We move Euro pallets and wheeled carts between production lines and low transfer stations. We need a driverless pallet stacker that travels in any direction, supplied with one matching tugger cart. We run and repair the trucks ourselves.

1. Volume: 200 sets a year. Works cost: at most €40,000 a set.
2. Lift 1,000 kg with its centre 600 mm from the fork heel. Pallets are 1,200 × 800 mm, entered from the short side through two openings 227.5 mm wide and 100 mm high, either side of a 145 mm block.
3. Pick up from the floor and deliver to stations up to 900 mm high, open underneath. Lifting speed: 0.2 m/s.
4. Truck at most 1,800 mm long, 900 mm wide and 2,100 mm high. Empty mass: at most 1,000 kg.
5. Travel at 1.5 m/s, and move sideways into stations without turning the body. Floors are indoor concrete with joints and slopes up to 2%.
6. Work an 8-hour shift on one charge; recharge unattended at a 48 V dock.
7. Comply with ISO 3691-4, with people detected all round. Loss of power, or of one drive element, must not drop the load. Nothing may leak oil onto goods.
8. The cart carries 400 kg on a deck of at least 1,000 × 700 mm. The truck lifts it, and people push it by a handle 700 to 1,200 mm high. Our tugger frames hold it by four 12 mm cross pins, 351 mm ahead of and behind its centre, 365 mm to either side and 204 mm above the floor.
9. One fitter with hand tools and a jack must be able to change wheels, battery and worn drive parts on site.
10. The maker is a steel fabricator with a machine shop. Tooling for the whole product is limited to €30,000, and two people do final assembly.

**Design reasoning**

**Everything under the pallet has 100 mm**

The pallet opening sets the layout. Something must support 1,000 kg centred 600 mm ahead of the heel.

| Support | At the brief's limits | Result |
|---|---|---|
| Counterweight | With 1,200 mm forks, 600 mm of body remains. With the axle 100 mm behind the heel and all mass 500 mm behind the axle: 1,000 × 700/500 = 1,400 kg | Over 1,000 kg |
| Legs outside the pallet | 800 + 2 × 136 = 1,072 mm | Over 900 mm |
| Legs under hollow forks | Both share each opening | Chosen |

The stack is 18 mm ground clearance, a 64 mm leg, a 3 mm rubber pad and an 8 mm fork top: 93 mm. The forks are open channels, 168 mm wide outside and 148 mm inside, and sink over 136 mm legs. Wheel guards make one leg 140 mm wide, leaving at least 3.5 mm a side.

**Moving sideways on 60 mm rollers**

| Drive | Problem or benefit |
|---|---|
| Four mecanum wheels | Two must fit in the 64 mm legs and carry over 400 kg each |
| Three driven, steered wheels | Traction motors are needed at the leg tips; three drives to buy and repair |
| One driven, steered wheel and two steered leg pivots | One traction drive, and small rollers in the legs. Chosen, also for cost |

The drive wheel is 1,221 mm behind the leg pivots. Each leg takes half of 1,000 × 872/1,221, or 357 kg, plus an estimated 68 kg of truck: 425 kg, or 4.17 kN. Twin rollers rated at 340 kg each share it, because their axle rocks ±2° on a pin.

A gearbox and motor 177 mm tall can't fit inside a leg. They stand at its root and turn the pivot by a chain. The leg pivots turn ±95° and the main steering ±100°. Two sprung castors beside the drive wheel steady the truck.

**Lifting without oil**

A fixed mast suffices: the carriage stays below the head plate at full height, and the truck still passes 2,100 mm. A scissor has no room between the lowered fork and the leg, which are 3 mm apart. A chain hoist needs a separate catch for a broken chain. Two 32 × 10 mm ball screws let brakes hold the nuts instead.

One motor drives the first screw at 2:1, and a cross belt drives the second. A separate 16 Nm brake acts on the second screw at 2:1, giving 32 Nm against about 16 Nm from the load. If any belt fails, each screw still has a brake. The nuts only push, with 30 mm of lost motion, so forks that land on an obstacle aren't driven into it.

The payload's moment on the mast rollers is 9,810 N × 673 mm. Over their 320 mm spacing and two sides, that is 10.3 kN each, or about 11 kN with the carriage. They are rated at 48 kN.

**What each axis needs**

| Axis | Need | Available |
|---|---|---|
| Lift | 1,145 kg × 9.81 = 11.2 kN | 13 kN rated |
| Traction, 2% slope and 2% rolling drag | 1,800 × 9.81 × 0.04 = 706 N | 145 Nm/0.115 m = 1,260 N |
| Main steering, standing, friction 0.5 | 0.5 × 8.1 kN × 70 mm/4 = 71 Nm | 220 Nm rated |
| Leg steering, standing | 0.5 × 4.17 kN × 30 mm/4 = 16 Nm | 45 Nm rated |

The wheel gearbox accepts 1,500 kg against about 830 kg. Each leg's crossed roller bearing has a static rating of 24 kN. With a 2.1 kN sideways push at the floor, 72.5 mm below it, its equivalent load is 2.1 + 2 × 152/75 + 0.44 × 4.17 = 8 kN.

**Steel where the opening leaves no depth**

A fork carries 4,905 N × 600 mm = 2,943 Nm at its heel. Its 8 mm top and 10 mm sides have a section modulus of about 31,500 mm³, giving 93 MPa. Gussets and ribs behind the carriage plate carry this moment onward and leave the heel face flat.

At a leg's root, 4.17 kN × 1,071 mm gives about 66 MPa. Over the wheel notch, the 16 mm roof sees 4,170 × 60/(136 × 16²/6) = 43 MPa nominal. S355 leaves a margin against yielding at corners, but doesn't make welds last longer: the legs' fatigue life has to be calculated too.

**Two hundred sets and €30,000 of tools**

| Pieces | Material | Process and its demand |
|---|---|---|
| Legs, bulkhead, carriage, forks | S355 | Laser-cut, sawn, bent or milled, then welded; bearing seats bored after welding |
| Bumper, floor, cover frame | S235 | Laser-cut plate, bent for the bumper, and sawn tube, welded |
| Mast channels | S355 | Heavy channel, track milled to 78.4 mm |
| Leg pivots, axles, steering gears | 42CrMo4 | Turned, then milled or hobbed where toothed |
| Drive and head plates | S355, zinc plated | Laser-cut, bores machined |
| Rear wall and guards | Stainless 304 | Laser-cut, bent as needed |
| Door, side walls, skirt, roof | Aluminium 5052-H32 | Laser-cut, painted; skirt corners rolled |
| Hood | ABS | Vacuum formed; 1° draft and rounded recesses |
| Light-bar caps | Polycarbonate | Injection moulded, no side slides |
| Cart | S235, plywood | Laser-cut or sawn, welded; routed deck |

An injection mould for a hood almost 1.5 m tall would break the tooling limit. The four small caps can use a simple mould. Motors, gearboxes, bearings, screws, belts, rollers, tyres, battery, controls and sensors are bought, apart from the I/O, lamp and light-bar boards.

**Seeing people and keeping leads alive**

Safety scanners in two opposite corners, each with a 275° field, look out through a slit around the base. The lowered carriage hides part of the field of the one beside the forks. A third, in the other corner beside the forks, must fill that gap; what stays hidden at the heel has to be tested. The same scanner, turned into that corner, would have its plugs in the lowered heel gusset, so another scanner or another gusset has to be worked out, and a way for the leads.

A load carried low hides the floor beside and behind it from both, so the truck travels with its fork tops at 300 mm, or at 400 mm under a cart. A pallet's feet hang 100 mm below them and a cart's castors 214 mm, which leaves both above the scanners' slit, whose upper edge is at 164 mm. Lower forks only enter and leave pallets and carts, empty. Stop buttons and scanners feed a safety controller that brakes on a monitored ramp.

The traction motor's leads have about 570 mm free to twist. At ±100° that is 175° per metre against the cable's 180°, too close for an estimate: each lead must be measured to have at least 556 mm. Carriage leads run in an energy chain. Fork-tip sensor leads run in sleeves away from plate edges.

**Assembly and repair**

The welded chassis receives the leg drives and castors. The drive unit, built on its own plate, is lowered in. Mast, wall, screws and belts follow. The carriage enters from above before the head plate closes the mast. Electrics, cover frame, batteries and covers come last.

The two batteries leave through the front door, one after the other. The drive wheel drops, slightly tilted, through a 240 × 120 mm floor slot once the truck is jacked up. For belt work, an M20 bolt through the lowest mast tie props the forks at about 910 mm.

**Check against the brief**

1. Volume: suited to the chosen processes. Cost: not costed, so a priced parts list must show the €40,000; one traction drive, cut-and-welded steel and the formed hood serve it.
2. Pallet entry: met, 93 mm high and 559 mm over the forks, with 223 mm between them for the 145 mm block. Payload: drive ratings suffice; strength is missed at the fork heels, and otherwise to be tested. Peaks are estimated at 260 MPa in the fork welds, whose ends are dressed, and 160 MPa at the leg notch. The fork heel must be stiffened, at some cost in mass, until a fatigue calculation shows that its welds last the truck's life.
3. Stations: met. A 900 mm station needs fork tops above 1,000 mm; they reach 1,100 mm. Speed: met, 2,400 rpm/2 × 10 mm = 0.2 m/s.
4. Size: met, 1,628 mm long over the stop buttons, 800 mm wide and about 1,862 mm high over the camera bracket. Mass: met, 800 kg.
5. Speed: met with a new drive tyre, 3,000 rpm/24 × π × 230 mm = 1.5 m/s lengthwise; missed at 1.43 m/s once it has worn by 6 mm, so the motor must be cleared for 3,160 rpm or the gearing changed. Slope: met with the forks raised for travel; missed with them lowered across a ridge once the drive tyre has worn. A ridge between two 2% slopes needs 1,221/2 × 0.02 = 12.2 mm of clearance, which undersides at 12 mm would miss. The truck has 18 mm, or 15 mm once the drive tyre has worn by the 6 mm that the castors' shims allow for. Lowered forks reach down to 93 − 80 = 13 mm above the floor, or 10 mm with that wear, so the forks' sides must be made shallower, unless the buyer agrees to park pallets and carts where the truck doesn't straddle such a ridge to fetch them. Sideways travel: met on the level, but limited to 0.3 m/s because only the leg rollers' grip resists yaw. Starting up a 2% slope at 0.3 m/s² with 2% drag asks them for a friction of 0.07 × 2 × 1,221/390 = 0.44; their grip must be measured, and the ramp eased if it is less. Floor joints must be crossed rolling. A total power failure while moving sideways may slew the truck a few degrees, so the scanners' sideways fields reach 150 mm further than its stopping distance asks. That covers 5° over the 1,716 mm from the hood to a carried cart's handle; the swing is to be tested.
6. Shift: to be tested. The batteries hold 2 × 51.2 × 50 = 5,120 Wh; estimated mean draw is 490 W. A loaded truck that never stands lasts an estimated 4.7 hours and would miss the shift: the buyer must be asked for the duty, and the batteries enlarged if it draws over 5,120/8 = 640 W. Dock charging: provided, to be tested; the buyer must confirm that the 48 V dock can charge a 51.2 V battery.
7. ISO 3691-4: to be tested, above all sideways stability with a raised load, as the leg pivots are only 390 mm apart. The safety controller limits speed and turns by fork height; a tilt test must still set the values, from 300 mm up. Detection: missed where the lowered carriage, or a load that is being picked up or set down, hides the field, otherwise to be tested. The third scanner must close the first gap; for the second, guarded transfer zones or another sensor must be settled with the buyer. Load holding: met for power loss or any one belt; a failed screw or nut is to be tested. Oil: no hydraulics; gearbox seals, and grease thrown off the open ball screws, to be tested.
8. Cart deck: met, 1,200 × 790 mm. Handle and grip: met, 814 to 1,046 mm. Pin positions: met. The 400 kg load and the handle's feet: to be tested. Castors turned inward would block the forks, so each has a direction lock, whose pin holds it straight. Whoever parks a cart must set the locks.
9. On-site repair: access is provided; one-person work is to be tested. There are two batteries of 23 kg, because a single one of 46 kg is too much for one fitter.
10. Tooling: not costed, and to be quoted against the €30,000; the special tools are a small cap mould, the hood's forming tool and drilling jig, and lens formers. Two-person assembly: to be tested.

The model that follows has neither the third scanner nor stiffer fork heels. Both hold up its release, as do the speed limits until the tilt test has set them, because people could be hurt without them.

design.py (build123d, millimetres) builds the pieces and their assembly, and ends with product, the parts list, where each made piece names the folder of its shop programs. Its other words: bodies: what moves as one, the first standing still; joins: how the copies of a body hold; joints: a tree, each at 0 in the pose drawn; stops: copies that meet at the end of a range; couples: gears, screws, belts and cables; rolls: how it runs on the floor; cables: drawn only; order: each copy with the way it comes from, and how far; show: about six seconds of the product at work; along: threaded on before the wire is fixed; carries: the load of its use; yearly: how many are made in a year; spec: the ratings, loads, sizes and flows of such a product; drives: what moves each axis; tools: tool points with their payload. Part 1 of 6:

FILE: design.py
"""A driverless, omnidirectional pallet stacker for 1000 kg, with a tugger cart on its forks.

x runs from the screen side to the fork tips, z up. Plates of the weldments are drawn in the weldment's
frame, all other pieces about their own axis or seat.
"""

import math
from functools import cache
from typing import NamedTuple

from build123d import *


UP, DOWN, FRONT, REAR = (0, 0, 1), (0, 0, -1), (-1, 0, 0), (1, 0, 0)
SIDES = (-1, 1)
CUT = Mode.SUBTRACT


def sin(angle):
    return math.sin(math.radians(angle))


def cos(angle):
    return math.cos(math.radians(angle))


def tan(angle):
    return math.tan(math.radians(angle))


def at(x=0, y=0, z=0, way=UP):
    """A place whose z axis points along way."""
    return Pos(x, y, z) if way == UP else Plane((x, y, z), z_dir=way).location


def ring(count, pcd, start=0):
    return [(pcd / 2 * cos(start + 360 * k / count), pcd / 2 * sin(start + 360 * k / count)) for k in range(count)]


def corners(a, b):
    return [(i * a / 2, j * b / 2) for i in SIDES for j in SIDES]


# ---------------------------------------------------------------- sizes: base and legs
ground, base_x, base_y, base_z = 18, 432, 400, 128
bumper_t, bumper_front_r, bumper_rear_r, bumper_end_y = 6, 30, 15, 286
pocket_len, pocket_z, pocket_r = 100, 78, 10
tow_hole_d, tow_hole_x, tow_hole_z = 14, (310, 393), 55
charge_w, charge_h, charge_z = 134, 60, 88
contact_w, contact_h, contact_t, contact_pitch, contact_screw_y = 118, 20, 5, 30, 45
insulator_w, insulator_h, insulator_t, insulator_screw_y = 180, 70, 12, 79
contact_sleeve, contact_washer, spring_washer = (6.4, 10, 16), (6.4, 18, 1.6), (6.4, 12, 0.5)  # bore, outside, length
contact_cushion = (10.2, 18, 5)  # the sleeve stands out of the insulator, which only this rubber washer presses, squeezed by a fifth
lug_eye, lug_barrel = (6.4, 14, 2), (10, 12, 30)  # the barrel's diameter, start and end
leg_y, leg_w, leg_z, leg_end = 195, 136, 82, 1463
leg_t, leg_top_t, leg_floor_t = 10, 10, 12
leg_in, leg_out = leg_y - leg_w / 2, leg_y + leg_w / 2
leg_top_x, gusset_x, gusset_knee_z, gusset_top_w = 100, 110, 330, 30
tip_x, tip_r, pivot_x, notch_w, notch_z, notch_r = 1290, 10, 1375, 120, 66, 16
tip_pocket_r = 11
guard_w, guard_h, guard_t, guard_screw_pitch, guard_screw_z = 150, 58, 2, 135, (28, 44)
bulkhead_x, bulkhead_t, bulkhead_z, bulkhead_waist, bulkhead_step_z = 284, 20, 540, 280, 96
belt_window_y, belt_window_z = (155, 245), (394, 440)
floor_t, floor_hole_d, floor_slot = 20, 196, (240, 120)  # the drive wheel is changed through the slot
corner_w, corner_d, corner_t, corner_z = 120, 102, 10, 70
ledge_x, ledge_w, ledge_h = 115, 20, 30
pad_x, pad_size = 414, (40, 110, 3)

# Sprung castors of 100 N/mm. Each bears 600 N as fitted, which leaves the empty truck's drive wheel 4.7 kN of the 2.8 kN that its brake
# needs. One shim comes out of each for every 2 that the tyre wears
castor_x, castor_shelf_w, castor_shelf_t, castor_bolt_pitch = 216, 100, 10, 70
castor_flange, castor_flange_t, castor_tower_d, castor_wheel_d, castor_wheel_w, castor_trail = 90, 10, 56, 75, 30, 22
castor_tower_h, castor_travel = 28, 12  # the tower stays under the scanners' plane
castor_shims, castor_shim_t = 3, 2
castor_y, castor_z = (leg_out + base_y - bumper_t) / 2, base_z - castor_shelf_t
castor_seat = castor_z - castor_shims * castor_shim_t

# safety scanners in their corner pockets; u is the diagonal, outward
scanner_inset, scanner_w, scanner_front, scanner_back, scanner_z = 92, 107, 44, 44, 102
scanner_body_h, scanner_h, scanner_hood_d, scanner_front_r = 38, 80, 86, 12
scanner_bevel, scanner_socket_pitch = 36, 24  # the bevelled back clears the carriage's heel gusset
cradle_t, cradle_back, cradle_cheek_h, cradle_ear_u, cradle_tab_v, cradle_tab_w = 2, 6, 26, 32, 42, 16
seat_u, seat_t, seat_w, seat_top, seat_screw_z = 26, 10, 100, 96, 89
level_u, level_v, level_lip_u, level_lip_w, level_foot_z, level_foot_w = 52, 23, 59, 14, 79, 60
scanner_screw_u, scanner_screw_z = (4, 24), 118

roller_d, roller_w, axle_d, stem_d, stem_flats, stem_z = 60, 30, 15, 44, 16, 20
roller_bearing, axle_washer = (15, 32, 9, 21.4), (20, 4)  # 6002: bore, outside, width, inner ring
axle_boss_d, roller_y, rocker_play, rocker_swing = 20, 10, 0.1, 2  # the axle rocks on a pin, so that its two rollers share the load
rocker_pin_d, rocker_pin_l, rocker_pin_fit = 8, 40, 0.03
axle_y = roller_y + roller_w + 2
rocker_stop_z = roller_d / 2 + axle_boss_d / 2 / cos(rocker_swing) + stem_flats / 2 * tan(rocker_swing)
tread_gap, tread_window_w, tread_window_r = 5, 41, 7  # the room round a tread, the tyre's too; the rollers stand in windows of the sprocket
pivot_ring, pivot_ring_split, pivot_shoulder_d, ring_z = (60, 90, 13), 75, 68, 66  # crossed roller bearing CRBH6013
clamp_d, clamp_wall_d, clamp_lip_d, clamp_pcd, clamp_t, clamp_lip_t = 115, 94, 82, 105, 3.5, 1.6  # the ring that clamps its outer race, sunk in the tip's roof
clamp_top, clamp_seat_d = notch_z + clamp_t, clamp_d + 0.4
cap_d, cap_gap, cap_spigot_d, cap_spigot_h, cap_pcd = 70, 0.5, 40, 3, 24
chain_pitch, chain_roller_d, chain_w, sprocket_t, sprocket_z = 8, 5, 8.6, 2.8, 59  # ISO 606 05B
pivot_teeth, sprocket_teeth, sprocket_hub_d, sprocket_hub_z, sprocket_set_z = 41, 27, 42, 75, 69
leg_motor_x, leg_plate, leg_plate_bolts, leg_plate_slot, leg_top_slot = 191, (160, 96, 10), (116, 36), 16, 84  # for a chain of 330 links
leg_gearbox_z, leg_ratio, jack_z, jack_l = leg_z + leg_plate[2], 100, 89, 45
saddle_x, saddle_l, saddle_w, saddle_ramp, saddle_way = (330, 610, 890, 1170), 60, 114, 4, (20, 40, 14)  # the sensor's lead: y, z and hole
saddle_z = (ground + leg_floor_t, sprocket_z - 3)
sensor_x, sensor_size, sensor_gap, sensor_screw_y = -72, (24, 28, 16), 1, 8

# planetary gearboxes of size 80 and servo motors
gearbox_d, gearbox_l, gearbox_pilot, gearbox_pcd, gearbox_shaft_d, gearbox_key = 80, 92, (60, 3), 70, 20, (6, 2.5)
gearbox_shaft_l, gearbox_collar = 40, (25, 4)
shaft_washer, shaft_thread_l = (9, 28, 3), 19  # DIN 440, on a centre hole DIN 332 DS M8
key_top = gearbox_shaft_d / 2 + gearbox_key[1]
keyway_top = key_top + 0.3
pinion_keyway = gearbox_key[0] + 0.1  # C11, so that any key h9 slides in; retaining compound fills the play
gearbox_recess, gearbox_hole_d = gearbox_pilot[1] + 0.5, 40  # the pilot's seat, and the hole under it for the shaft
collar_d, collar_z, collar_slit, collar_screw = 40, (71, 86), 1.5, (12.5, 4, 78)  # the clamp hub for the motor shaft


class Servo(NamedTuple):
    frame: float
    length: float
    flange_t: float
    pilot_d: float
    pcd: float
    hole_d: float
    shaft_d: float
    shaft_l: float


leg_servo = Servo(60, 85, 7, 50, 70, 4.5, 14, 30)
steering_servo = Servo(60, 130, 7, 50, 70, 4.5, 14, 30)
traction_servo = Servo(130, 250, 12, 110, 145, 9, 22, 55)
lift_servo = Servo(130, 270, 12, 110, 145, 9, 22, 55)
pilot_h, servo_socket_pitch = 3, 24
key_fit, outer_ring_fit, inner_ring_fit = 0.04, 0.02, 0.01  # interference: keyways P9, bearing seats N7 and k5
tyre_fit = 0.09  # a press-on tyre is sold 0.3 to 0.5 tight and is drawn stretched

# ---------------------------------------------------------------- sizes: drive unit
drive_x, wheel_d, wheel_w, rim_d, rim_bore, rim_web, wheel_pilot_d, wheel_pcd = 154, 230, 70, 190, 166, (8, 22), 60, 90
hub_d, hub_y, wheel_box_y, wheel_box_d, wheel_box_flange = 110, 39, (40, 104), 120, (170, wheel_d + tread_gap)
helical_ratio, bevel_ratio, layshaft_y, layshaft_d, helical_d, helical_z, crown_y = 4, 6, 66, 18, (25, 105), (238, 246), (76, 92)
gear_module, gear_teeth, pinion_teeth, gear_backlash, gear_z, gear_w = 2.5, 100, 20, 0.15, 261, 24
slewing_ring, slewing_split, slewing_pcd = (90, 210, 25), 147, (115, 187)  # crossed roller ring RU148G
slewing_holes, slewing_counterbore, slewing_recess, rim_shoulder = 12, (14, 8.6), 3, 2.5
deck_z, deck_t, deck_x, deck_hole_d, deck_bolt_x, deck_dowel_x = 313, 20, 22, 150, (140, 260), 200
slewing_top, deck_top = deck_z + slewing_recess, deck_z + deck_t
slewing_z, slewing_seat_d = slewing_top - slewing_ring[2], slewing_ring[1] + 0.15
deck_y, ledge_y = leg_out - leg_t - 1, leg_out - leg_t - ledge_w / 2
neck_z, neck_pcd, neck_bore, adapter_d, adapter_t, adapter_spigot_h = 348, 66, 40, 170, 20, 3
pinion_angle, pinion_hub_d, steering_ratio = 252, 36, 40
cup_d, cup_z, cup_floor, cup_flange, cup_pcd = 86, 289, 10, (116, 8), 102  # it sinks the gearbox to just above the teeth
steering_z = cup_z + cup_floor
steering_stop, stop_pin_r, stop_pin_d, stop_pin_l, stop_pin_fit = 100, 111.5, 10, 40, 0.03  # one pin in the gear meets two in the drive plate
pinion_x = drive_x + gear_module * (gear_teeth + pinion_teeth) / 2 * cos(pinion_angle)
pinion_y = gear_module * (gear_teeth + pinion_teeth) / 2 * sin(pinion_angle)
pinion_z = steering_z - gearbox_shaft_l - 0.5
pinion_l = steering_z - gearbox_collar[1] - pinion_z

# ---------------------------------------------------------------- sizes: mast, lift and carriage
tower_z0, tower_z1, heel_x = 164, 1790, 426
mast_x, mast_d, mast_y, mast_w, mast_z = bulkhead_x + bulkhead_t, 120, 360, 41, 190
mast_track, mast_web = 78.4, 10.8  # for combined rollers 4.056
mast_mid, head_t = mast_x + mast_d / 2, 25
head_z = tower_z1 - head_t
frame_y = 391
lug_t, mast_bolt_y, mast_bolt_z, mast_dowel_z = 20, 377, (220, 300, 440, 515), 370
tie_h, tie_z, cleat_z, cleat_size, strip_screw_y = 60, (820, 1120, 1730), (600, 1160, 1720), (20, 30, 30), 375
head_screw_x, head_screw_y, head_dowel = (mast_mid - 46, mast_mid + 46), mast_y - 8, (49.5, 30)  # the dowel stands in a flange
prop_m, prop_pitch, prop_l, prop_head = 20, 2.5, 140, (30, 12.5)  # screwed through the lowest tie, it props the carriage for work on the belts
prop_y, prop_park = 277, (70, -260)  # under the heel gusset; it is kept in the battery's shelf
fork_z, fork_low, fork_high, overtravel = 340, 93, 1100, 25
fork_stop = fork_high + overtravel
fork_l, forks_w, fork_w, fork_h, fork_t, fork_side_t = 1200, 559, 168, 80, 8, 10
fork_y, fork_taper_l, fork_taper, fork_tip_h, fork_bend_r = (forks_w - fork_w) / 2, 150, 12, 40, 25
carriage_t, carriage_y, carriage_h, carriage_foot_y, carriage_step, carriage_waist = 25, 312, 560, 283, (55, 75), (296, 200)
heel_slot, heel_slot_z, heel_mark = (50, 18), 55, (0.6, 70, 0.3)  # the marks place the forks' sides for welding
gusset_t, heel_gusset_x, heel_gusset_z, heel_gusset_foot = 20, 338, (-10, 118), 20  # behind the forks' outer sides
heel_rib_t, heel_rib_x, heel_rib_z, heel_rib_nib = 25, 370, (-20, 200, 330), 10  # behind their inner sides
heel_rib_y = fork_y - fork_w / 2 + fork_side_t - heel_rib_t / 2
carriage_x = heel_x - carriage_t
window_w, window_z, patch_size, patch_z = 144, (-40, 203), 132, 460
cheek_t, cheek_x, cheek_z, mast_roller_z = 25, 326, 96, (150, 470)
mast_roller_d, mast_roller_w, mast_roller_h, axial_roller = 77.7, 23, 37, (26, 3.5)  # type 4.056; the axial roller's diameter and stand-out
stub_d, stub_collar_d, roller_race_d, end_washer = 40, 54, 46, (56, 8)
shelf_x, shelf_y, shelf_t, shelf_bore = 322, 165, 25, 38
lost_motion = 30  # the nuts only push: forks that land on something stay there while the nuts sink that far
shelf_z = carriage_h - shelf_t - lost_motion
nut_pad, nut_sleeve_d, nut_float = (62, 96, 5), 12, 1.5  # each nut floats on rubber and carries no moment
nut_sleeve, nut_z = (8.4, nut_sleeve_d, nut_pad[2] + shelf_t + lost_motion), fork_z + shelf_z - nut_pad[2]
nut_switch_d, nut_switch_l, nut_switch_x, nut_switch_gap = 8, 40, 27, 2  # it sees the nut's flange until that has sunk 2 more
load_sensor_d, load_sensor_l, heel_sensor_y, heel_sensor_z = 12, 46, 84, 20  # flush in the heel and in the forks' noses
sensor_lead_d, lead_sleeve, lead_rise_x, lead_sleeve_z = 2.5, (3, 4), 388, 340  # the tip sensors' leads lie in sleeves
fine_pitch = 1  # of the sensors' threads
screw_x, screw_y, screw_d, screw_lead, journal_d = 353, 215, 32, 10, 25
screw_z, screw_bearing = (356, 1781), (25, 52, 15, 33.6)  # 6205 and 7205: bore, outside, width, inner ring
nut_d, nut_l, nut_flange, nut_flats, nut_pcd, nut_holes = 50, 84, (80, 14), 62, 65, (45, 135, 225, 315)  # DIN 69051-5 form B
block_z, block_t, block_w, block_ear, block_bolt_y, block_dowel_y, block_end_x = 440, 25, 76, (20, 124), 50, 26, 395
seat_shoulder_d, foot_bearing_z, thrust_z = 46, 448.5, 1739
screw_shoulder_z = foot_bearing_z + screw_bearing[2]
housing_d, housing_floor, housing_spigot, housing_pcd, locknut = 90, 8, (62, 4), 74, (38, 9)  # KMK 5
housing_top = head_z + housing_spigot[1]
spigot_top = housing_top - 0.3  # the housing bears on its shoulder alone
belt_pitch, belt_w, belt_t, pulley_w = 5, 32, 1.5, 38  # AT5
motor_pulley_teeth, screw_pulley_teeth, cross_pulley_teeth = 24, 48, 36
cross_pulley_z = screw_z[0] - 1
drive_pulley_z = cross_pulley_z + pulley_w + 5
pulley_key = (8, 7, 28)  # DIN 6885
lift_belt_c, lift_belt_angle, lift_slot = 181.5, 196, 8  # for a belt of 545
idler_d, idler_offset, idler_slot, idler_spindle_d = 50, 8, 10, 20  # it takes up a cross belt of 1050
idler_x, idler_z, idler_bracket, idler_bolt_y, idler_bolt_z = screw_x + idler_offset, cross_pulley_z + pulley_w + 3, (70, 80, 58), 20, 438
lift_motor_x, lift_motor_y = screw_x + lift_belt_c * cos(lift_belt_angle), screw_y + lift_belt_c * sin(lift_belt_angle)
bracket_t, bracket_r, bracket_w, bracket_z, bracket_x, bracket_bolt_y, bracket_bolt_z = 6, 8, 140, 453, 100, 45, (485, 520)
# A spring brake of 16 Nm holds the far screw through a belt of its own, at 2:1: 32 Nm against the 16 with which the rated load drives both
# screws. Whichever belt fails, each screw keeps this brake or the motor's. It has the motor's shaft
brake_d, brake_h, brake_pilot_d, brake_neck, brake_disc = 130, 104, 80, (100, 52), (102, 62, 72)
brake_flange_l, brake_flange_t, brake_bolt_pitch = 120, 14, (94, 108)
brake_belt_c, brake_belt_angle, brake_bracket_x = 148.8, 168, 144  # for a belt of 480
brake_x, brake_y = screw_x + brake_belt_c * cos(brake_belt_angle), brake_belt_c * sin(brake_belt_angle) - screw_y
brake_stub_d, brake_hexagon, brake_lead_z = 15, (13, 12), 86  # the stub carries the height encoder, and ends in a hexagon for a ratchet
encoder_d, encoder_z, encoder_arm = 58, (brake_h + 4, brake_h + 40), (42, 14, 2)  # the torque arm's reach, width and thickness
release_rod_d, release_knob_d, release_l = 8, 20, 130  # a hand lever on each of the lift's brakes springs back when it is let go
motor_pulley_z, motor_pulley_hub, cross_pulley_hub = drive_pulley_z - bracket_z, (36, 10), (40, 5)
stop_d, stop_bore, buffer_d, buffer_l, buffer_squeeze = 44, 36, 30, 25, 5  # the upper end stops
stop_l, stop_y = head_z - fork_stop - carriage_h - buffer_l, carriage_y - cheek_t / 2
limit_y, limit_gap, limit_l, creep = 266, 4, 46, 15  # the nut shelf reaches each switch that far before its end stop
limit_z = (fork_low + shelf_z + creep, fork_stop + shelf_z + shelf_t - creep)
eye_t, eye_w, eye_x, eye_z, eye_screw_y, eye_screw_z = 3, 180, 328, 385, 79, (400, 520)  # the load scanner's bracket
load_scanner_x, load_scanner, load_scanner_head = 368, (70, 80, 68), (40, 28)
head_hole_d = 50  # the load scanner's hood rises into the head plate

# stainless rear wall
wall_t, wall_y, wall_z, wall_screw_y = 2, 318, (470, 1762), (-309, 90, 309)
niche_w, niche_z, niche_depth, niche_flange = 226, (1345, 1695), 16, 16
hatch_w, hatch_z, hatch_screw_y, hatch_screw_z = 250, (1180, 1335), 94, (1200, 1320)
rib_y, rib_z, rib_depth = (-296, -160), (560, 1540), 13
rib_hole_d, rib_hole_y, rib_hole_z = 5.5, (-240, -220), (1060, 1190, 1320)
guide_y, guide_w, guide_depth, guide_z = -143, 30, 16, (560, 1295)  # the energy chain's trough
carrier_d, carrier_lift, carrier_end, carrier_screw, carrier_z = 12, 8.5, (24, 40, 15), (7.5, 30), 480  # the chain and its ends
carrier_lead_d, carrier_lead_pitch = 5, 5.4  # its two leads
gland_z = 1377
belt_guard_y, belt_guard_z, belt_guard_t, rib_gap = 262, (335, 464), 3, 7

# ---------------------------------------------------------------- sizes: cover frame
tube, tube_t, tube_r, post_z = 30, 4, 6, 188
side_post_x, rear_post_x, post_y, door_post_y = 93, bulkhead_x - tube / 2, frame_y - tube / 2, 265
frame_t, frame_rib_z, battery_z, battery_shelf_t = 5, (335, 1395), 760, 10
frame_bolt_z, access_d, frame_arm_y, frame_corner = (260, 478, *tie_z), 14, 285, (350, 385)
riser_x, riser_y, riser_size, riser_r = 180, 325, (130, 50), 12
trim_t, trim_lip = 2, 6
roof_rib_x, roof_rib_ear = 66, (56, 300, 375)

# ---------------------------------------------------------------- sizes: covers
skin_t, tower_y, tower_r, seam_x, seam_z, seam_dip, seam_gap = 3, 397, 42, 264, 326, 14, 2
hood_y, hood_blend, bevel = 396, 11, 30
hood_draft = 1
crown_z, crown_r = 1560, 715
door_x, door_y, door_z, door_dip, door_r = 11, 278, (374, 1396), 18, 12
door_opening, door_screw_z, hood_screw_z = (490, 395, 1365), (410, 885, 1360), (640, 1130)
panel_x, panel_z, panel_tilt, panel_y, panel_r, panel_h, gasket_rim = 36, 1442, 3.5, 274, 40, 346, 10
gasket_t, panel_spacer = 4.5, (4.3, 9, skin_t)  # the spacers let the foam be squeezed by a third
panel_neck_d, panel_washer = 6, (4.3, 12, 1)  # each spacer's neck passes the hood, so the nut clamps metal alone; ISO 7093
panel_opening, panel_stud_y, panel_stud_v = (460, 34, 305), 247, (50, 175, 300)
screen_w, screen_h, screen_v, screen_bezel, screen_rim = 220, 152, 116, 8, 20
screen_body, screen_screws = (190, 122, 40), (206, 138)
stop_depth, stop_notch_z, stop_slopes, stop_z, stop_hole_d = 40, (1290, 1385), (0.8, 1.6), 1320, 22.3  # IEC 60947-5-1 hole
field_x, field_top, field_r = (95, 113), 1716, 150
side_wall_x, side_screw_x, side_screw_z = 78, (87, 274), (380, 800, 1240, 1690)
skirt_screw_x, skirt_screw_z = 98, (205, 305)
lamp_y, lamp_x, lamp_z, lamp_inner_z = 150, 84, (197, 280), 255
lamp_board, lamp_board_y, lamp_board_z, lamp_board_x, lamp_board_holes = (130, 126), 240, 240, 16, (116, 112)
strip_r, strip_return_y = 4, mast_y + 1
roof_z, roof_x, roof_recess = tower_z1 + skin_t, 40, (58, 276)
bar_y, bar_w, bar_h, bar_t, bar_x, bar_cap_l, bar_cap_r = 345, 82, 37, 3, (92, 382), 44, 10
cap_draft = 0.6
bar_lip, bar_screw_y, bar_screw_seat = (8, 2), 24, 30
bar_board, bar_board_holes, bar_board_lift, bar_lead = (340, 30), (-120, -40, 40, 120), 8, (200, 319, 10)
bar_mid = sum(bar_x) / 2
lid_x, lid_y, lid_z, lid_t, lid_post_d, lid_post_x, lid_post_y = (80, 350), 262, 1812, 5, 20, (110, 275), 225
fan_x, fan_y, fan_size, fan_t, fan_pitch, fan_hole_d = 200, 55, 92, 25, 82.5, 88
grille_pitch, grille_slot = 12, 8
antenna_x, antenna_y, antenna_d, antenna_h, lead_hole_d = 180, -152, 100, 38, 17
isolator_x, isolator_y, isolator_flange, isolator_body, isolator_pitch = 190, 262, (72, 4), (56, 45), 58
isolator_spindle, isolator_rotor, isolator_stud_pitch = 8, (30, -20, -10), 26  # its square, and the contact bridge that it turns
camera_size, camera_tilt, camera_bracket, camera_screw_y = (112, 40, 45), 33, (150, 45, 52), 35
camera_lead = (135, 100)
board_t = 1.6

# ---------------------------------------------------------------- sizes: battery and electrical plate
battery_x, battery_size, battery_foot = 160, (108, 400, 300), (110, 430)  # two batteries, one behind the other, as far apart as their bolts
battery_post_d, battery_post_h, battery_post_x, battery_post_y, battery_plug_y = 24, 14, -15, 120, (0, 40)
fuse_w, fuse_h, fuse_strap_t, fuse_reach = 24, 26, 4, 34  # the fuse on the plus post
plate_t, plate_y, plate_screw_y = 4, 250, (-230, 0, 230)
plate_x = bulkhead_x - plate_t


class Unit(NamedTuple):
    """A bought unit on the electrical plate: its width, height, depth, its terminals in rows from the top, and the (y, z) of its copies."""
    w: float
    h: float
    d: float
    rows: tuple
    spots: tuple


# Terminals in capitals are M8 studs for lugs; the others are keyed sockets, one for each lead.
units = {
    "Power drive": Unit(130, 160, 60, ("PLUS, MINUS, resistor, bus in, bus out", "U, V, W, encoder"), ((-175, 1260), (-35, 1260))),
    "Steering drive": Unit(85, 110, 36, ("supply in, bus in, bus out, supply out", "motor, encoder"), ((-200, 1470), (-105, 1470), (-10, 1470))),
    "Converter": Unit(100, 110, 45, ("output", "feed, return, dock"), ((95, 1470),)),
    "Computer": Unit(180, 84, 60, ("supply, network, screen", "bus, board, battery"), ((-150, 1635),)),
    "Contactor": Unit(56, 56, 65, ("IN, OUT", "coil"), ((80, 1205), (80, 1310))),
    "Fuse holder": Unit(60, 110, 36, ("DOCK OUT, wake", "MAIN, CHARGE", "DOCK IN, precharge", "IN, converter"), ((144, 1260),)),
    "Distribution block": Unit(60, 110, 40, ("PLUS, MINUS", "LIFT PLUS, LIFT MINUS", "TRACTION PLUS, TRACTION MINUS", "precharge, converter", "steering"), ((210, 1228),)),
    "Precharge resistor": Unit(30, 56, 16, ("coil", "in", "out"), ((195, 1342),)),
    "Sounder": Unit(32, 50, 30, ("supply",), ((232, 1342),)),
}
braking_resistor = Unit(165, 36, 30, ("drive",), ((-115, 1725),))  # under the fans
sensor_box = Unit(36, 110, 18, ("trunk", "right nut, left nut", "right heel, left heel", "right tip, left tip"), ((125, 470),))  # on the carriage's back
unit_ear, unit_base_t, socket_d, socket_l, stud_d, stud_foot_d = 12, 3, 12, 10, 8, 18
rail_y, rail_z, rail_w, rail_h = (-50, 245), 1635, 35, 7.5  # EN 60715 top-hat rail
rail_units = {
    "Safety controller": Unit(100, 96, 100, ("supply, right stop, right scanner, left scanner, left stop, computer", "upper limit, lower limit, right pivot, left pivot, height, drives",
                                             "precharge, main, charge, lift brake, travel brake, safety brake, carriage"), ((15, rail_z),)),
    "Network switch": Unit(45, 96, 80, ("supply, camera", "computer, carriage", "right scanner, left scanner", "wireless"), ((92, rail_z),)),
    "Wireless client": Unit(45, 96, 80, ("antenna, supply", "network"), ((142, rail_z),)),
    "Terminal block": Unit(56, 60, 45, ("computer, safety, switch", "wireless, screen", "board, feed"), ((198, rail_z),)),
}
io_board, io_board_y, io_board_z, io_board_holes, io_board_lift = (84, 120), 200, 1470, (74, 110), 12
io_plugs = {  # on the board
    "supply": (-30, -38), "control": (0, 50), "sounder": (30, -38), "right lamp": (-30, -13), "left lamp": (30, -13),
    "right bar": (-30, 12), "left bar": (30, 12), "right fan": (-30, 37), "left fan": (30, 37)}
lamp_plug, bar_plug, plug_h, supply_plug_h = (0, -52), (0, 0), 7, 11  # JST XH; the IO board's supply alone has a JST VH
cable_bend, slot_pitch = 3.5, 16  # a bend's radius in diameters; the cables' spacing in the two slots
traction_loop_y, traction_loop_drop = (-110, -215, -255), 120  # the traction motor's leads: their arch, and the loop that hangs beside it

# ---------------------------------------------------------------- sizes: the tugger cart on the forks
cart_x, cart_l, cart_w, cart_h, cart_t, cart_deck_t = 484, 1200, 790, 80, 4, 9
cart_mid = cart_x + cart_l / 2
cart_window, cart_window_x, cart_beam_w, cart_beam_x = (306, 60), 229, 40, (-410, 0, 410)
cart_slot, cart_slot_x, cart_slot_y, cart_dot_x, cart_dot_z = (110, 24), 470, 345, (449, 467, 523, 541), 50
cart_screw_y, cart_castor_x, cart_castor_y, cart_seat, cart_bolts = 280, 500, 336, (166, 110, 8), (105, 80)
cart_castor_h, cart_wheel_d, cart_wheel_w, cart_trail, cart_swivel = 236, 160, 46, 30, (180, 0, 0, 0)
cart_seat_z, cart_swivel_h = 22, 24  # the castors' plates lie up in the frame, clear of the forks
cart_lock_x, cart_lock_d = 30, 8  # the pin of the direction lock, which holds a castor straight
pedal_path, pedal_t, handle_cap = ((15, -49), (85, -49), (125, -59)), 3, (34, 8, 14)
handle_tube, handle_h, handle_foot_y, handle_lean = (30, 20, 2), 800, 380, 12
handle_top_y = handle_foot_y - handle_h * tan(handle_lean)
grip_d, grip_t, grip_y, grip_z, grip_r, grip_lug_t = 30, 2, 160, (615, 740), 60, 6
latch_x, latch_t, latch_inset, latch_eye = 245, 6, 30, (-106, -10)
cart_beam_t, cart_beam_r, cart_rail_y, cart_castor_plate, handle_r = 4, 6, 200, (135, 110, 8), 3


# ---------------------------------------------------------------- places
def on_plate(y, z, lift=0):
    """A place on the electrical plate, with y up and z toward the door."""
    return Plane((plate_x - lift, y, z), x_dir=(0, -1, 0), z_dir=FRONT).location


def unit_holes(unit):
    return corners(unit.w - 20, unit.h + unit_ear) if unit.w > 70 else [(0, s * (unit.h + unit_ear) / 2) for s in SIDES]


scanner_offset = scanner_inset * cos(45)
scanner_places = [Pos(scanner_offset, scanner_offset - base_y) * Rot(Z=225), Pos(base_x - scanner_offset, base_y - scanner_offset) * Rot(Z=45)]
corner_places = [Pos(x, s * (base_y - bumper_t), corner_z) * turn for x, s, turn in (
    (bumper_t, -1, Rot()), (bumper_t, 1, Pos(Z=-corner_t) * Rot(X=180)),
    (base_x - bumper_t, -1, Pos(Z=-corner_t) * Rot(Y=180)), (base_x - bumper_t, 1, Rot(Z=180)))]
pivot_places = [Pos(pivot_x, s * leg_y) for s in SIDES]
axle_places = [place * at(0, 0, roller_d / 2, (0, s, 0)) for place in pivot_places for s in SIDES]
rocker_pin_places = [place * at(-rocker_pin_l / 2, 0, roller_d / 2, REAR) for place in pivot_places]
saddle_places = [Pos(x, s * leg_y) for s in SIDES for x in saddle_x]
leg_gearbox_places = [Pos(leg_motor_x, s * leg_y, leg_gearbox_z) for s in SIDES]
leg_motor_places = [place * Pos(Z=gearbox_l) for place in leg_gearbox_places]
castor_places = [Pos(castor_x, s * castor_y) for s in SIDES]
drive_place = Pos(drive_x, 0)
wheel_place = Plane((drive_x, 0, wheel_d / 2), x_dir=REAR, z_dir=(0, 1, 0)).location
traction_place = drive_place * Pos(Z=neck_z + adapter_t)
steering_place = Pos(pinion_x, pinion_y, steering_z)
cup_place = Pos(pinion_x, pinion_y)
gear_place = drive_place * Rot(Z=pinion_angle)
stop_pin_turn = steering_stop + 2 * math.degrees(math.asin(stop_pin_d / 2 / stop_pin_r))
stop_pin_places = [gear_place * Rot(Z=s * stop_pin_turn) * Pos(-stop_pin_r, 0, deck_top) for s in SIDES]
gear_pin_place = gear_place * Pos(-stop_pin_r, 0, gear_z + gear_w + stop_pin_l / 2)
pinion_place = Pos(pinion_x, pinion_y, pinion_z) * Rot(Z=pinion_angle + 180 + 180 / pinion_teeth)
steering_motor_place = steering_place * Pos(Z=gearbox_l)
lift_motor_place = Pos(lift_motor_x, lift_motor_y, bracket_z)
brake_place = Pos(brake_x, brake_y, bracket_z)
screw_places = [Pos(screw_x, s * screw_y) for s in SIDES]
carriage_place = Pos(Z=fork_z)
fork_places = [carriage_place * Pos(heel_x, s * fork_y) for s in SIDES]
tip_sensor_place = at(fork_l, 0, -(fork_t + fork_tip_h) / 2, REAR)
heel_sensor_places = [at(heel_x, s * heel_sensor_y, heel_sensor_z, REAR) for s in SIDES]
load_sensor_places = [carriage_place * place for place in heel_sensor_places] + [place * tip_sensor_place for place in fork_places]
load_sensor_nut_places = [place * at(0, 0, -t, DOWN) for place, t in zip(load_sensor_places, (carriage_t, carriage_t, fork_t, fork_t))]
nut_switch_places = [place * at(nut_switch_x, 0, nut_z + nut_switch_gap, DOWN) for place in screw_places]
sensor_box_place = carriage_place * Plane((carriage_x, *sensor_box.spots[0]), x_dir=(0, -1, 0), z_dir=FRONT).location
prop_place, prop_park_place = at(bulkhead_x, prop_y, 0, FRONT), at(*prop_park, battery_z)
battery_places = [Pos(battery_x + s * battery_foot[0] / 2, 0, battery_z) for s in SIDES]
battery_place = battery_places[0]  # the front one, which carries the fuse
battery_posts = [at(battery_post_x, s * battery_post_y, battery_size[2] + battery_post_h) for s in SIDES]
fuse_place = battery_place * battery_posts[1]
mast_play = (mast_track - mast_roller_d) / 2
mast_roller_spots = [(mast_mid + s * mast_play, z) for s, z in zip(SIDES, mast_roller_z)]  # each on the flange that the load presses it to
mast_roller_places = [at(x, s * carriage_y, fork_z + z, (0, s, 0)) for s in SIDES for x, z in mast_roller_spots]
nut_spots = [(0, s * nut_pcd / 2) for s in SIDES]
shaft_end_places = [*[p * at(0, 0, -gearbox_shaft_l, DOWN) for p in leg_gearbox_places], *[p * at(0, 0, -lift_servo.shaft_l, DOWN) for p in (lift_motor_place, brake_place)], pinion_place * at(way=DOWN)]
carrier_end_places = [Plane((mast_x + wall_t, guide_y, guide_z[1]), x_dir=(0, 1, 0), z_dir=REAR).location, Plane((carriage_x, guide_y, fork_z + carrier_z), x_dir=(0, -1, 0), z_dir=FRONT).location]
lock_screw_place = Rot(Z=45) * at(locknut[0] / 2 - 0.5, 0, locknut[1] / 2, REAR)
isolator_place = Pos(isolator_x, isolator_y, roof_z)
contact_spots = [(s * contact_screw_y, charge_z + i * contact_pitch / 2, s == i) for i in SIDES for s in SIDES]  # one screw of each contact takes the lug
panel_plane = Plane((panel_x, 0, panel_z), x_dir=(0, 1, 0), z_dir=(cos(panel_tilt), 0, -sin(panel_tilt)))
panel_place = panel_plane.location * Rot(Y=180)  # on the floor of the hood's upper recess, z outward
stop_planes = [Plane((0, s * tower_y, 0), x_dir=(1, -s, 0), z_dir=(-s, -1, 0)) for s in SIDES]
stop_places = [at(stop_depth * cos(45), s * (tower_y - stop_depth * sin(45)), stop_z, (-1, s, 0)) for s in SIDES]
lamp_board_places = [Plane((lamp_board_x + board_t, s * lamp_board_y, lamp_board_z), x_dir=(0, -1, 0), z_dir=FRONT).location for s in SIDES]
bar_cap_places = [Pos(x, s * bar_y, roof_z) * Rot(Z=turn) for s in SIDES for x, turn in zip(bar_x, (180, 0))]
bar_board_places = [Pos(bar_mid, s * bar_y, tower_z1 + bar_board_lift) for s in SIDES]
lid_top = lid_z + lid_t
camera_knee = (lid_x[0] + 2, lid_top)
camera_place = Plane((camera_knee[0] - 30 * sin(camera_tilt), 0, lid_top + 30 * cos(camera_tilt)), x_dir=(0, -1, 0), z_dir=(-cos(camera_tilt), 0, -sin(camera_tilt))).location
io_board_place = on_plate(io_board_y, io_board_z, io_board_lift - plate_t)
cart_place = Pos(cart_mid, 0, fork_z)
cart_castor_places = [cart_place * Pos(x, y, cart_seat_z) for x, y in corners(2 * cart_castor_x, 2 * cart_castor_y)]
cart_wheel_places = [place * Rot(Z=turn) for place, turn in zip(cart_castor_places, cart_swivel)]
handle_x = cart_l / 2 + handle_tube[0] / 2


# ---------------------------------------------------------------- screws: each one's place is where its head bears
class Screws(NamedTuple):
    standard: str
    m: int
    length: float
    places: list


CAP, SUNK, BUTTON, PAN, SET = "ISO4762", "ISO10642", "ISO7380", "ISO7045", "ISO4026"
pitch = {3: 0.5, 4: 0.7, 5: 0.8, 6: 1, 8: 1.25, 10: 1.5, 12: 1.75}
clearance = {3: 3.4, 4: 4.5, 5: 5.5, 6: 6.6, 8: 9, 10: 11, 12: 13.5}
washer_t, idler_washer = 1.6, (10.5, 20, 2)  # ISO 7089 M8 and M10
clinch_d, clinch_shank_l, clinch_h = {4: (5.4, 7.9), 5: (6.4, 8.7)}, 0.9, 2  # shank and body of self-clinching nuts
plate_units = [(unit, on_plate(*spot)) for unit in units.values() for spot in unit.spots]

screws = {
    "Guard screw": Screws(SUNK, 3, 8, [at(pivot_x + i * guard_screw_pitch / 2, leg_y + s * (leg_w / 2 + guard_t), z, (0, s, 0)) for s in SIDES for i in SIDES for z in guard_screw_z]),
    "Cap screw": Screws(SUNK, 4, 10, [p * at(x, y, leg_z) for p in pivot_places for x, y in ring(3, cap_pcd)]),
    "Clamp screw": Screws(SUNK, 4, 8, [p * at(x, y, notch_z, DOWN) for p in pivot_places for x, y in ring(6, clamp_pcd, 30)]),
    "Sensor screw": Screws(CAP, 4, 20, [p * at(sensor_x, s * sensor_screw_y, notch_z - sensor_size[2], DOWN) for p in pivot_places for s in SIDES]),
    "Saddle screw": Screws(SUNK, 8, 25, [p * at(0, 0, ground, DOWN) for p in saddle_places]),
    "Jack screw": Screws(SET, 6, jack_l, [at(leg_motor_x + leg_plate[0] / 2 + jack_l, s * leg_y, jack_z, REAR) for s in SIDES]),
    "Shaft screw": Screws(CAP, 8, 20, [p * Pos(Z=shaft_washer[2]) for p in shaft_end_places[:4]]),
    "Axle screw": Screws(SUNK, 5, 16, [p * Pos(Z=axle_y + axle_washer[1]) for p in axle_places]),
    "Leg gearbox screw": Screws(CAP, 6, 20, [p * at(x, y, -leg_plate[2], DOWN) for p in leg_gearbox_places for x, y in ring(4, gearbox_pcd, 45)]),
    "Leg plate bolt": Screws(CAP, 8, 20, [p * at(x, y, washer_t) for p in leg_gearbox_places for x, y in corners(*leg_plate_bolts)]),
    "Sprocket screw": Screws(SET, 6, 8, [p * at(0, key_top + 8, sprocket_set_z - leg_gearbox_z, (0, 1, 0)) for p in leg_gearbox_places]),
    "Servo screw": Screws(CAP, 4, 16, [p * at(x, y, leg_servo.flange_t) for p in (*leg_motor_places, steering_motor_place) for x, y in ring(4, leg_servo.pcd, 45)]),
    "Collar screw": Screws(CAP, 5, 16, [p * at(*collar_screw, (0, 1, 0)) for p in (*leg_gearbox_places, steering_place)]),
    "Castor bolt": Screws(CAP, 8, 25, [p * at(x, y, base_z) for p in castor_places for x, y in corners(castor_bolt_pitch, castor_bolt_pitch)]),
    "Wheel bolt": Screws(CAP, 10, 30, [wheel_place * at(x, y, rim_web[0], DOWN) for x, y in ring(5, wheel_pcd)]),
    "Inner ring bolt": Screws(CAP, 8, 60, [drive_place * at(x, y, slewing_top - slewing_counterbore[1]) for x, y in ring(slewing_holes, slewing_pcd[0])]),
    "Outer ring bolt": Screws(CAP, 8, 30, [drive_place * at(x, y, slewing_z + slewing_counterbore[1], DOWN) for x, y in ring(slewing_holes, slewing_pcd[1])]),
    "Adapter screw": Screws(SUNK, 8, 30, [traction_place * at(x, y, -pilot_h - 1) for x, y in ring(4, neck_pcd)]),
    "Traction motor bolt": Screws(CAP, 8, 25, [traction_place * at(x, y, traction_servo.flange_t) for x, y in ring(4, traction_servo.pcd, 45)]),
    "Steering gearbox screw": Screws(SUNK, 6, 20, [cup_place * at(x, y, cup_z, DOWN) for x, y in ring(4, gearbox_pcd, 45)]),
    "Cup screw": Screws(CAP, 6, 25, [cup_place * at(x, y, deck_top + cup_flange[1]) for x, y in ring(4, cup_pcd, pinion_angle + 45)]),
    "Pinion screw": Screws(CAP, 8, 20, [shaft_end_places[4] * Pos(Z=shaft_washer[2])]),
    "Deck bolt": Screws(CAP, 10, 40, [at(x, s * ledge_y, deck_top) for s in SIDES for x in deck_bolt_x]),
    "Mast bolt": Screws(CAP, 12, 35, [at(mast_x + lug_t, s * mast_bolt_y, z, REAR) for s in SIDES for z in mast_bolt_z]),
    "Wall screw": Screws(BUTTON, 5, 12, [at(mast_x + wall_t, y, z, REAR) for z in (bulkhead_z - 20, *tie_z) for y in wall_screw_y]),
    "Hatch screw": Screws(BUTTON, 4, 8, [at(mast_x + 2 * wall_t, s * hatch_screw_y, z, REAR) for s in SIDES for z in hatch_screw_z]),
    "Block bolt": Screws(CAP, 10, 35, [at(mast_x + block_ear[0], s * screw_y + i * block_bolt_y, block_z + block_t / 2, REAR) for s in SIDES for i in SIDES]),
    "Roller screw": Screws(SUNK, 10, 25, [p * at(0, 0, -cheek_t - end_washer[1], DOWN) for p in mast_roller_places]),
    "Nut bolt": Screws(CAP, 8, 75, [p * at(x, y, nut_z + nut_sleeve[2] + shaft_washer[2]) for p in screw_places for x, y in nut_spots]),
    "Brake bracket bolt": Screws(CAP, 10, 25, [at(bulkhead_x - bracket_t, brake_y + s * bracket_bolt_y, z, FRONT) for s in SIDES for z in bracket_bolt_z]),
    "Brake bolt": Screws(CAP, 8, 25, [brake_place * at(x, y, brake_flange_t + washer_t) for x, y in corners(*brake_bolt_pitch)]),
    "Sensor box screw": Screws(CAP, 4, 8, [sensor_box_place * at(x, y, unit_base_t) for x, y in unit_holes(sensor_box)]),
    "Fuse screw": Screws(CAP, 8, 16, [fuse_place * Pos(Z=fuse_strap_t)]),
    "Lock nut screw": Screws(SET, 5, 6, [p * Pos(Z=housing_top) * lock_screw_place for p in screw_places]),
    "Energy chain screw": Screws(BUTTON, 4, 8, [p * at(s * carrier_screw[0], carrier_screw[1], unit_base_t) for p in carrier_end_places for s in SIDES]),
    "Pulley screw": Screws(SUNK, 10, 25, [p * at(0, 0, cross_pulley_z - end_washer[1], DOWN) for p in screw_places]),
    "Motor pulley screw": Screws(SET, 5, 6, [p * at(lift_servo.shaft_d / 2 + 6, 0, motor_pulley_z + pulley_w + motor_pulley_hub[1] / 2, REAR) for p in (lift_motor_place, brake_place)]),
    "Encoder screw": Screws(CAP, 4, 12, [brake_place * at(encoder_arm[0], 0, brake_h + encoder_arm[2])]),
    "Idler bracket bolt": Screws(CAP, 8, 20, [at(mast_x + bracket_t, s * idler_bolt_y, idler_bolt_z, REAR) for s in SIDES]),
    "Idler bolt": Screws(CAP, 10, 20, [at(idler_x, 0, idler_z + bracket_t + idler_washer[2])]),
    "Bracket bolt": Screws(CAP, 10, 25, [at(bulkhead_x - bracket_t, lift_motor_y + s * bracket_bolt_y, z, FRONT) for s in SIDES for z in bracket_bolt_z]),
    "Lift motor bolt": Screws(CAP, 8, 30, [lift_motor_place * at(x, y, lift_servo.flange_t) for x, y in ring(4, lift_servo.pcd, 45)]),
    "Belt guard screw": Screws(SUNK, 4, 10, [at(block_end_x + belt_guard_t, s * screw_y + i * 22, block_z + block_t / 2, REAR) for s in SIDES for i in SIDES]),
    "Housing screw": Screws(SUNK, 8, 40, [p * at(x, y, tower_z1) for p in screw_places for x, y in ring(4, housing_pcd, 45)]),
    "Head screw": Screws(SUNK, 8, 40, [at(x, s * head_screw_y, tower_z1) for s in SIDES for x in head_screw_x]),
    "Stop screw": Screws(SUNK, 8, 40, [at(mast_mid, s * stop_y, tower_z1) for s in SIDES]),
    "Eye bracket screw": Screws(CAP, 6, 12, [at(carriage_x - eye_t, s * eye_screw_y, fork_z + z, FRONT) for s in SIDES for z in eye_screw_z]),
    "Load scanner screw": Screws(CAP, 5, 12, [at(load_scanner_x, s * 28, fork_z + carriage_h - eye_t, DOWN) for s in SIDES]),
    "Seat screw": Screws(BUTTON, 5, 10, [p * at(seat_u + cradle_t, v, seat_screw_z, REAR) for p in scanner_places for v in (-cradle_tab_v, 0, cradle_tab_v)]),
    "Scanner screw": Screws(BUTTON, 5, 10, [p * at(u, s * (scanner_w / 2 + cradle_t), scanner_screw_z, (0, s, 0)) for p in scanner_places for s in SIDES for u in scanner_screw_u]),
    "Levelling screw": Screws(PAN, 5, 30, [p * at(level_u, s * level_v, scanner_z) for p in scanner_places for s in SIDES]),
    "Insulator screw": Screws(SUNK, 5, 16, [at(0, s * insulator_screw_y, charge_z + i * 20, FRONT) for s in SIDES for i in SIDES]),
    "Contact screw": Screws(SUNK, 6, 35, [at(bumper_t - contact_t, y, z, FRONT) for y, z, _ in contact_spots]),
    "Frame bolt": Screws(CAP, 8, 20, [at(bulkhead_x - tube_t, s * post_y, z, FRONT) for s in SIDES for z in frame_bolt_z]),
    "Battery bolt": Screws(CAP, 8, 12, [at(battery_x + x, y, battery_z + 4) for x, y in corners(*battery_foot)]),
    "Plate screw": Screws(CAP, 6, 12, [at(plate_x, y, z, FRONT) for z in tie_z[1:] for y in plate_screw_y]),
    "Unit screw": Screws(CAP, 4, 8, [p * at(x, y, unit_base_t) for unit, p in plate_units for x, y in unit_holes(unit)]),
    "Resistor screw": Screws(CAP, 4, 6, [on_plate(*braking_resistor.spots[0]) * at(x, y, unit_base_t) for x, y in unit_holes(braking_resistor)]),
    "Isolator screw": Screws(CAP, 4, 12, [isolator_place * at(x, y, isolator_flange[1]) for x, y in corners(isolator_pitch, isolator_pitch)]),
    "Rail screw": Screws(BUTTON, 4, 6, [on_plate(y, rail_z, 1) for y in (rail_y[0] + 7, rail_y[1] - 8)]),
    "Board screw": Screws(PAN, 3, 6, [io_board_place * at(x, y, board_t) for x, y in corners(*io_board_holes)]),
    "Lamp board screw": Screws(PAN, 3, 6, [p * at(x, y, 0, DOWN) for p in lamp_board_places for x, y in corners(*lamp_board_holes)]),
    "Bar board screw": Screws(PAN, 3, 6, [p * at(x, 0, board_t) for p in bar_board_places for x in bar_board_holes]),
    "Side wall screw": Screws(SUNK, 4, 10, [at(x, s * (frame_y + skin_t), z, (0, s, 0)) for s in SIDES for x in side_screw_x for z in side_screw_z]),
    "Skirt screw": Screws(SUNK, 4, 12, [at(skirt_screw_x, s * tower_y, z, (0, s, 0)) for s in SIDES for z in skirt_screw_z]),
    "Strip screw": Screws(SUNK, 4, 12, [at(heel_x, s * strip_screw_y, z, REAR) for s in SIDES for z in cleat_z]),
    "Hood screw": Screws(SUNK, 4, 10, [at(door_x, s * door_post_y, z, FRONT) for s in SIDES for z in hood_screw_z]),
    "Door screw": Screws(SUNK, 4, 12, [at(door_x - skin_t, s * door_post_y, z, FRONT) for s in SIDES for z in door_screw_z]),
    "Screen screw": Screws(CAP, 4, 8, [panel_place * at(x, screen_v + y, skin_t, DOWN) for x, y in corners(*screen_screws)]),
    "Fan screw": Screws(SUNK, 4, 16, [at(fan_x + x, s * fan_y + y, tower_z1) for s in SIDES for x, y in corners(fan_pitch, fan_pitch)]),
    "Bar screw": Screws(CAP, 4, 40, [p * at(bar_cap_l / 2, s * bar_screw_y, bar_screw_seat) for p in bar_cap_places for s in SIDES]),
    "Lid screw": Screws(SUNK, 5, 35, [at(x, s * lid_post_y, lid_top) for s in SIDES for x in lid_post_x]),
    "Camera bracket screw": Screws(BUTTON, 4, 8, [at(lid_x[0] + 34, s * 55, lid_top + skin_t) for s in SIDES]),
    "Camera screw": Screws(BUTTON, 4, 8, [camera_place * at(s * camera_screw_y, 6, -skin_t, DOWN) for s in SIDES]),
    "Cart deck screw": Screws(SUNK, 4, 16, [cart_place * at(x, s * cart_screw_y, cart_h + cart_deck_t) for x in cart_beam_x for s in SIDES]),

    "Cart castor bolt": Screws(CAP, 10, 30, [p * at(x, y, cart_seat[2]) for p in cart_castor_places for x, y in corners(*cart_bolts)]),
}
leg_washer_places = [p * Pos(Z=-washer_t) for p in screws["Leg plate bolt"].places]
lift_washer_places = [p * at(0, 0, -lift_servo.flange_t - bracket_t, DOWN) for p in screws["Lift motor bolt"].places]
lift_nut_places = [p * Pos(Z=washer_t) for p in lift_washer_places]
brake_washer_places = [p * Pos(Z=-washer_t) for p in screws["Brake bolt"].places]
hatch_nut_places = [p * at(0, 0, -2 * wall_t, DOWN) for p in screws["Hatch screw"].places] + [p * at(0, 0, -unit_base_t - wall_t, DOWN) for p in screws["Energy chain screw"].places[:2]]
foot_nut_places = [p * at(0, 0, level_foot_z - scanner_z, DOWN) for p in screws["Levelling screw"].places]
cart_nut_places = [p * at(0, 0, -cart_seat[2] - cart_castor_plate[2], DOWN) for p in screws["Cart castor bolt"].places]
level_nut_places = [p * at(0, 0, -cradle_t, DOWN) for p in screws["Levelling screw"].places]
contact_sleeve_places = [at(bumper_t, y, z, REAR) for y, z, _ in contact_spots]
lug_x = bumper_t + contact_sleeve[2] + contact_washer[2]
lug_places = [Plane((lug_x, y, z), x_dir=(0, y, 0), z_dir=REAR).location for y, z, wired in contact_spots if wired]
spring_washer_places = [at(lug_x + lug_eye[2] * wired, y, z, REAR) for y, z, wired in contact_spots]
contact_nut_places = [p * Pos(Z=spring_washer[2]) for p in spring_washer_places]
nut_washer_places = [p * Pos(Z=-shaft_washer[2]) for p in screws["Nut bolt"].places]
panel_stud_places = [panel_place * at(s * panel_stud_y, v, 2 * skin_t, DOWN) for s in SIDES for v in panel_stud_v]
panel_washer_places = [p * Pos(Z=3 * skin_t) for p in panel_stud_places]
panel_nut_places = [p * Pos(Z=panel_washer[2]) for p in panel_washer_places]
lamp_standoff_places = [p * Pos(Z=-board_t - lamp_board_x) for p in screws["Lamp board screw"].places]
bar_standoff_places = [p * Pos(Z=-board_t - bar_board_lift) for p in screws["Bar board screw"].places]
io_standoff_places = [p * Pos(Z=-board_t - io_board_lift) for p in screws["Board screw"].places]
standoff_d = 4.2  # the hole for a press-in standoff M3
deck_dowel_places = [at(deck_dowel_x, s * ledge_y, deck_top) for s in SIDES]
mast_dowel_places = [at(mast_x + lug_t, s * mast_bolt_y, mast_dowel_z, REAR) for s in SIDES]
head_dowel_places = [at(mast_mid - s * head_dowel[0], s * (mast_y - head_dowel[1]), tower_z1) for s in SIDES]
dowel_d, dowel_l = 8, 40  # ISO 2338
block_dowel_places = [at(bulkhead_x + dowel_l, s * screw_y + i * block_dowel_y, block_z + block_t / 2, REAR) for s in SIDES for i in SIDES]


# ---------------------------------------------------------------- sketches and features that many pieces use
def rectangle(u0, u1, v0, v1, r=0, mode=Mode.ADD):
    """A rectangle between its edges, in the open sketch."""
    with Locations(((u0 + u1) / 2, (v0 + v1) / 2)):
        if r:
            RectangleRounded(abs(u1 - u0), abs(v1 - v0), r, mode=mode)
        else:
            Rectangle(abs(u1 - u0), abs(v1 - v0), mode=mode)


def circles(spots, d, mode=CUT):
    with Locations(*spots):
        Circle(d / 2, mode=mode)


def outline(points):
    """A polygon; a third number at a point rounds that corner."""
    with BuildSketch() as sketch:
        Polygon(*[p[:2] for p in points], align=None)
        for u, v, r in (p for p in points if len(p) > 2):
            fillet(sketch.vertices().sort_by_distance((u, v, 0))[0], r)
    return sketch.sketch


def both_halves(points):
    """The points and their mirror images about the sketch's upright axis."""
    return [*points, *[(-p[0], *p[1:]) for p in reversed(points)]]


def bent(path, t, r):
    """The section of a bent sheet that lies left of the path; r is the inside radius, or one for each bend."""
    points = [Vector(p) for p in path]
    normals = [Vector(0, 0, 1).cross((b - a).normalized()) for a, b in zip(points, points[1:])]
    radii = r if isinstance(r, tuple) else (r,) * len(path)
    near, far = [path[0]], [tuple(points[0] + normals[0] * t)[:2]]
    for point, a, b, radius in zip(points[1:], normals, normals[1:], radii):
        left = a.cross(b).Z > 0
        near.append((point.X, point.Y, radius + t * left))
        far.append((*tuple(point + (a + b) * (t / (1 + a.dot(b))))[:2], radius + t * (not left)))
    return outline([*near, path[-1], tuple(points[-1] + normals[-1] * t)[:2], *reversed(far)])


def chamfered(profile):
    """The (r, z) points of a turned profile; a third number at a point chamfers that corner."""
    points = []
    for before, point, after in zip([profile[-1], *profile], profile, [*profile[1:], profile[0]]):
        here = Vector(point[:2])
        points += [tuple(here + (Vector(q[:2]) - here).normalized() * point[2])[:2] for q in (before, after)] if len(point) > 2 else [point]
    return points


def half_section(profile):
    """The face that is revolved about z."""
    with BuildSketch(Plane.XZ) as sketch:
        Polygon(*chamfered(profile), align=None)
    return sketch.sketch


def sleeve(bore, d, z0, z1, edge=0.5):
    """The profile of a plain ring with broken edges."""
    return [(bore / 2, z0, edge), (d / 2, z0, edge), (d / 2, z1, edge), (bore / 2, z1, edge)]


def block(x0, x1, y0, y1, z0, z1, mode=Mode.ADD):
    with Locations(((x0 + x1) / 2, (y0 + y1) / 2, (z0 + z1) / 2)):
        Box(abs(x1 - x0), abs(y1 - y0), abs(z1 - z0), mode=mode)


def boss(d, z0, z1, places=(Location(),), mode=Mode.ADD):
    with Locations(*[place * Pos(Z=(z0 + z1) / 2) for place in places]):
        Cylinder(d / 2, abs(z1 - z0), mode=mode)


def holes(places, d, depth, start=0):
    """Holes that begin start below each place."""
    boss(d, -start, -start - depth, places, CUT)


def shaped_holes(places, profile):
    with BuildPart() as tool:
        revolve(half_section(profile), Axis.Z)
    add([place * tool.part for place in places], mode=CUT)


def seen_from(origin, name):
    """The places of those screws in the frame of a piece that stands at origin."""
    return [origin.inverse() * place for place in screws[name].places]


def clearance_holes(name, depth, start=0, origin=Location()):
    holes(seen_from(origin, name), clearance[screws[name].m], depth, start)


def countersinks(name, depth, origin=Location()):
    """Seats of ISO 10642 heads: 2.24 d across, 90 degrees."""
    head, hole = 1.12 * screws[name].m + 0.02, clearance[screws[name].m] / 2
    shaped_holes(seen_from(origin, name), [(0, 0), (head, 0), (hole, hole - head), (hole, -depth), (0, -depth)])


def tapped_holes(name, start, depth, origin=Location()):
    holes(seen_from(origin, name), screws[name].m, depth, start)


def blind_threads(places, m, start, depth):
    """Threads with their core holes, three pitches deeper."""
    core, end = (m - pitch[m]) / 2, start + depth + 3 * pitch[m]
    shaped_holes(places, [(0, -start), (m / 2, -start), (m / 2, -start - depth), (core, -start - depth), (core, -end), (0, -end - core / tan(59))])


def dowel_holes(places, reach):
    """Blind holes for dowels that go in that far."""
    r, depth = dowel_d / 2, reach + 3
    shaped_holes(places, [(0, 0), (r, 0), (r, -depth), (0, -depth - r / tan(59))])
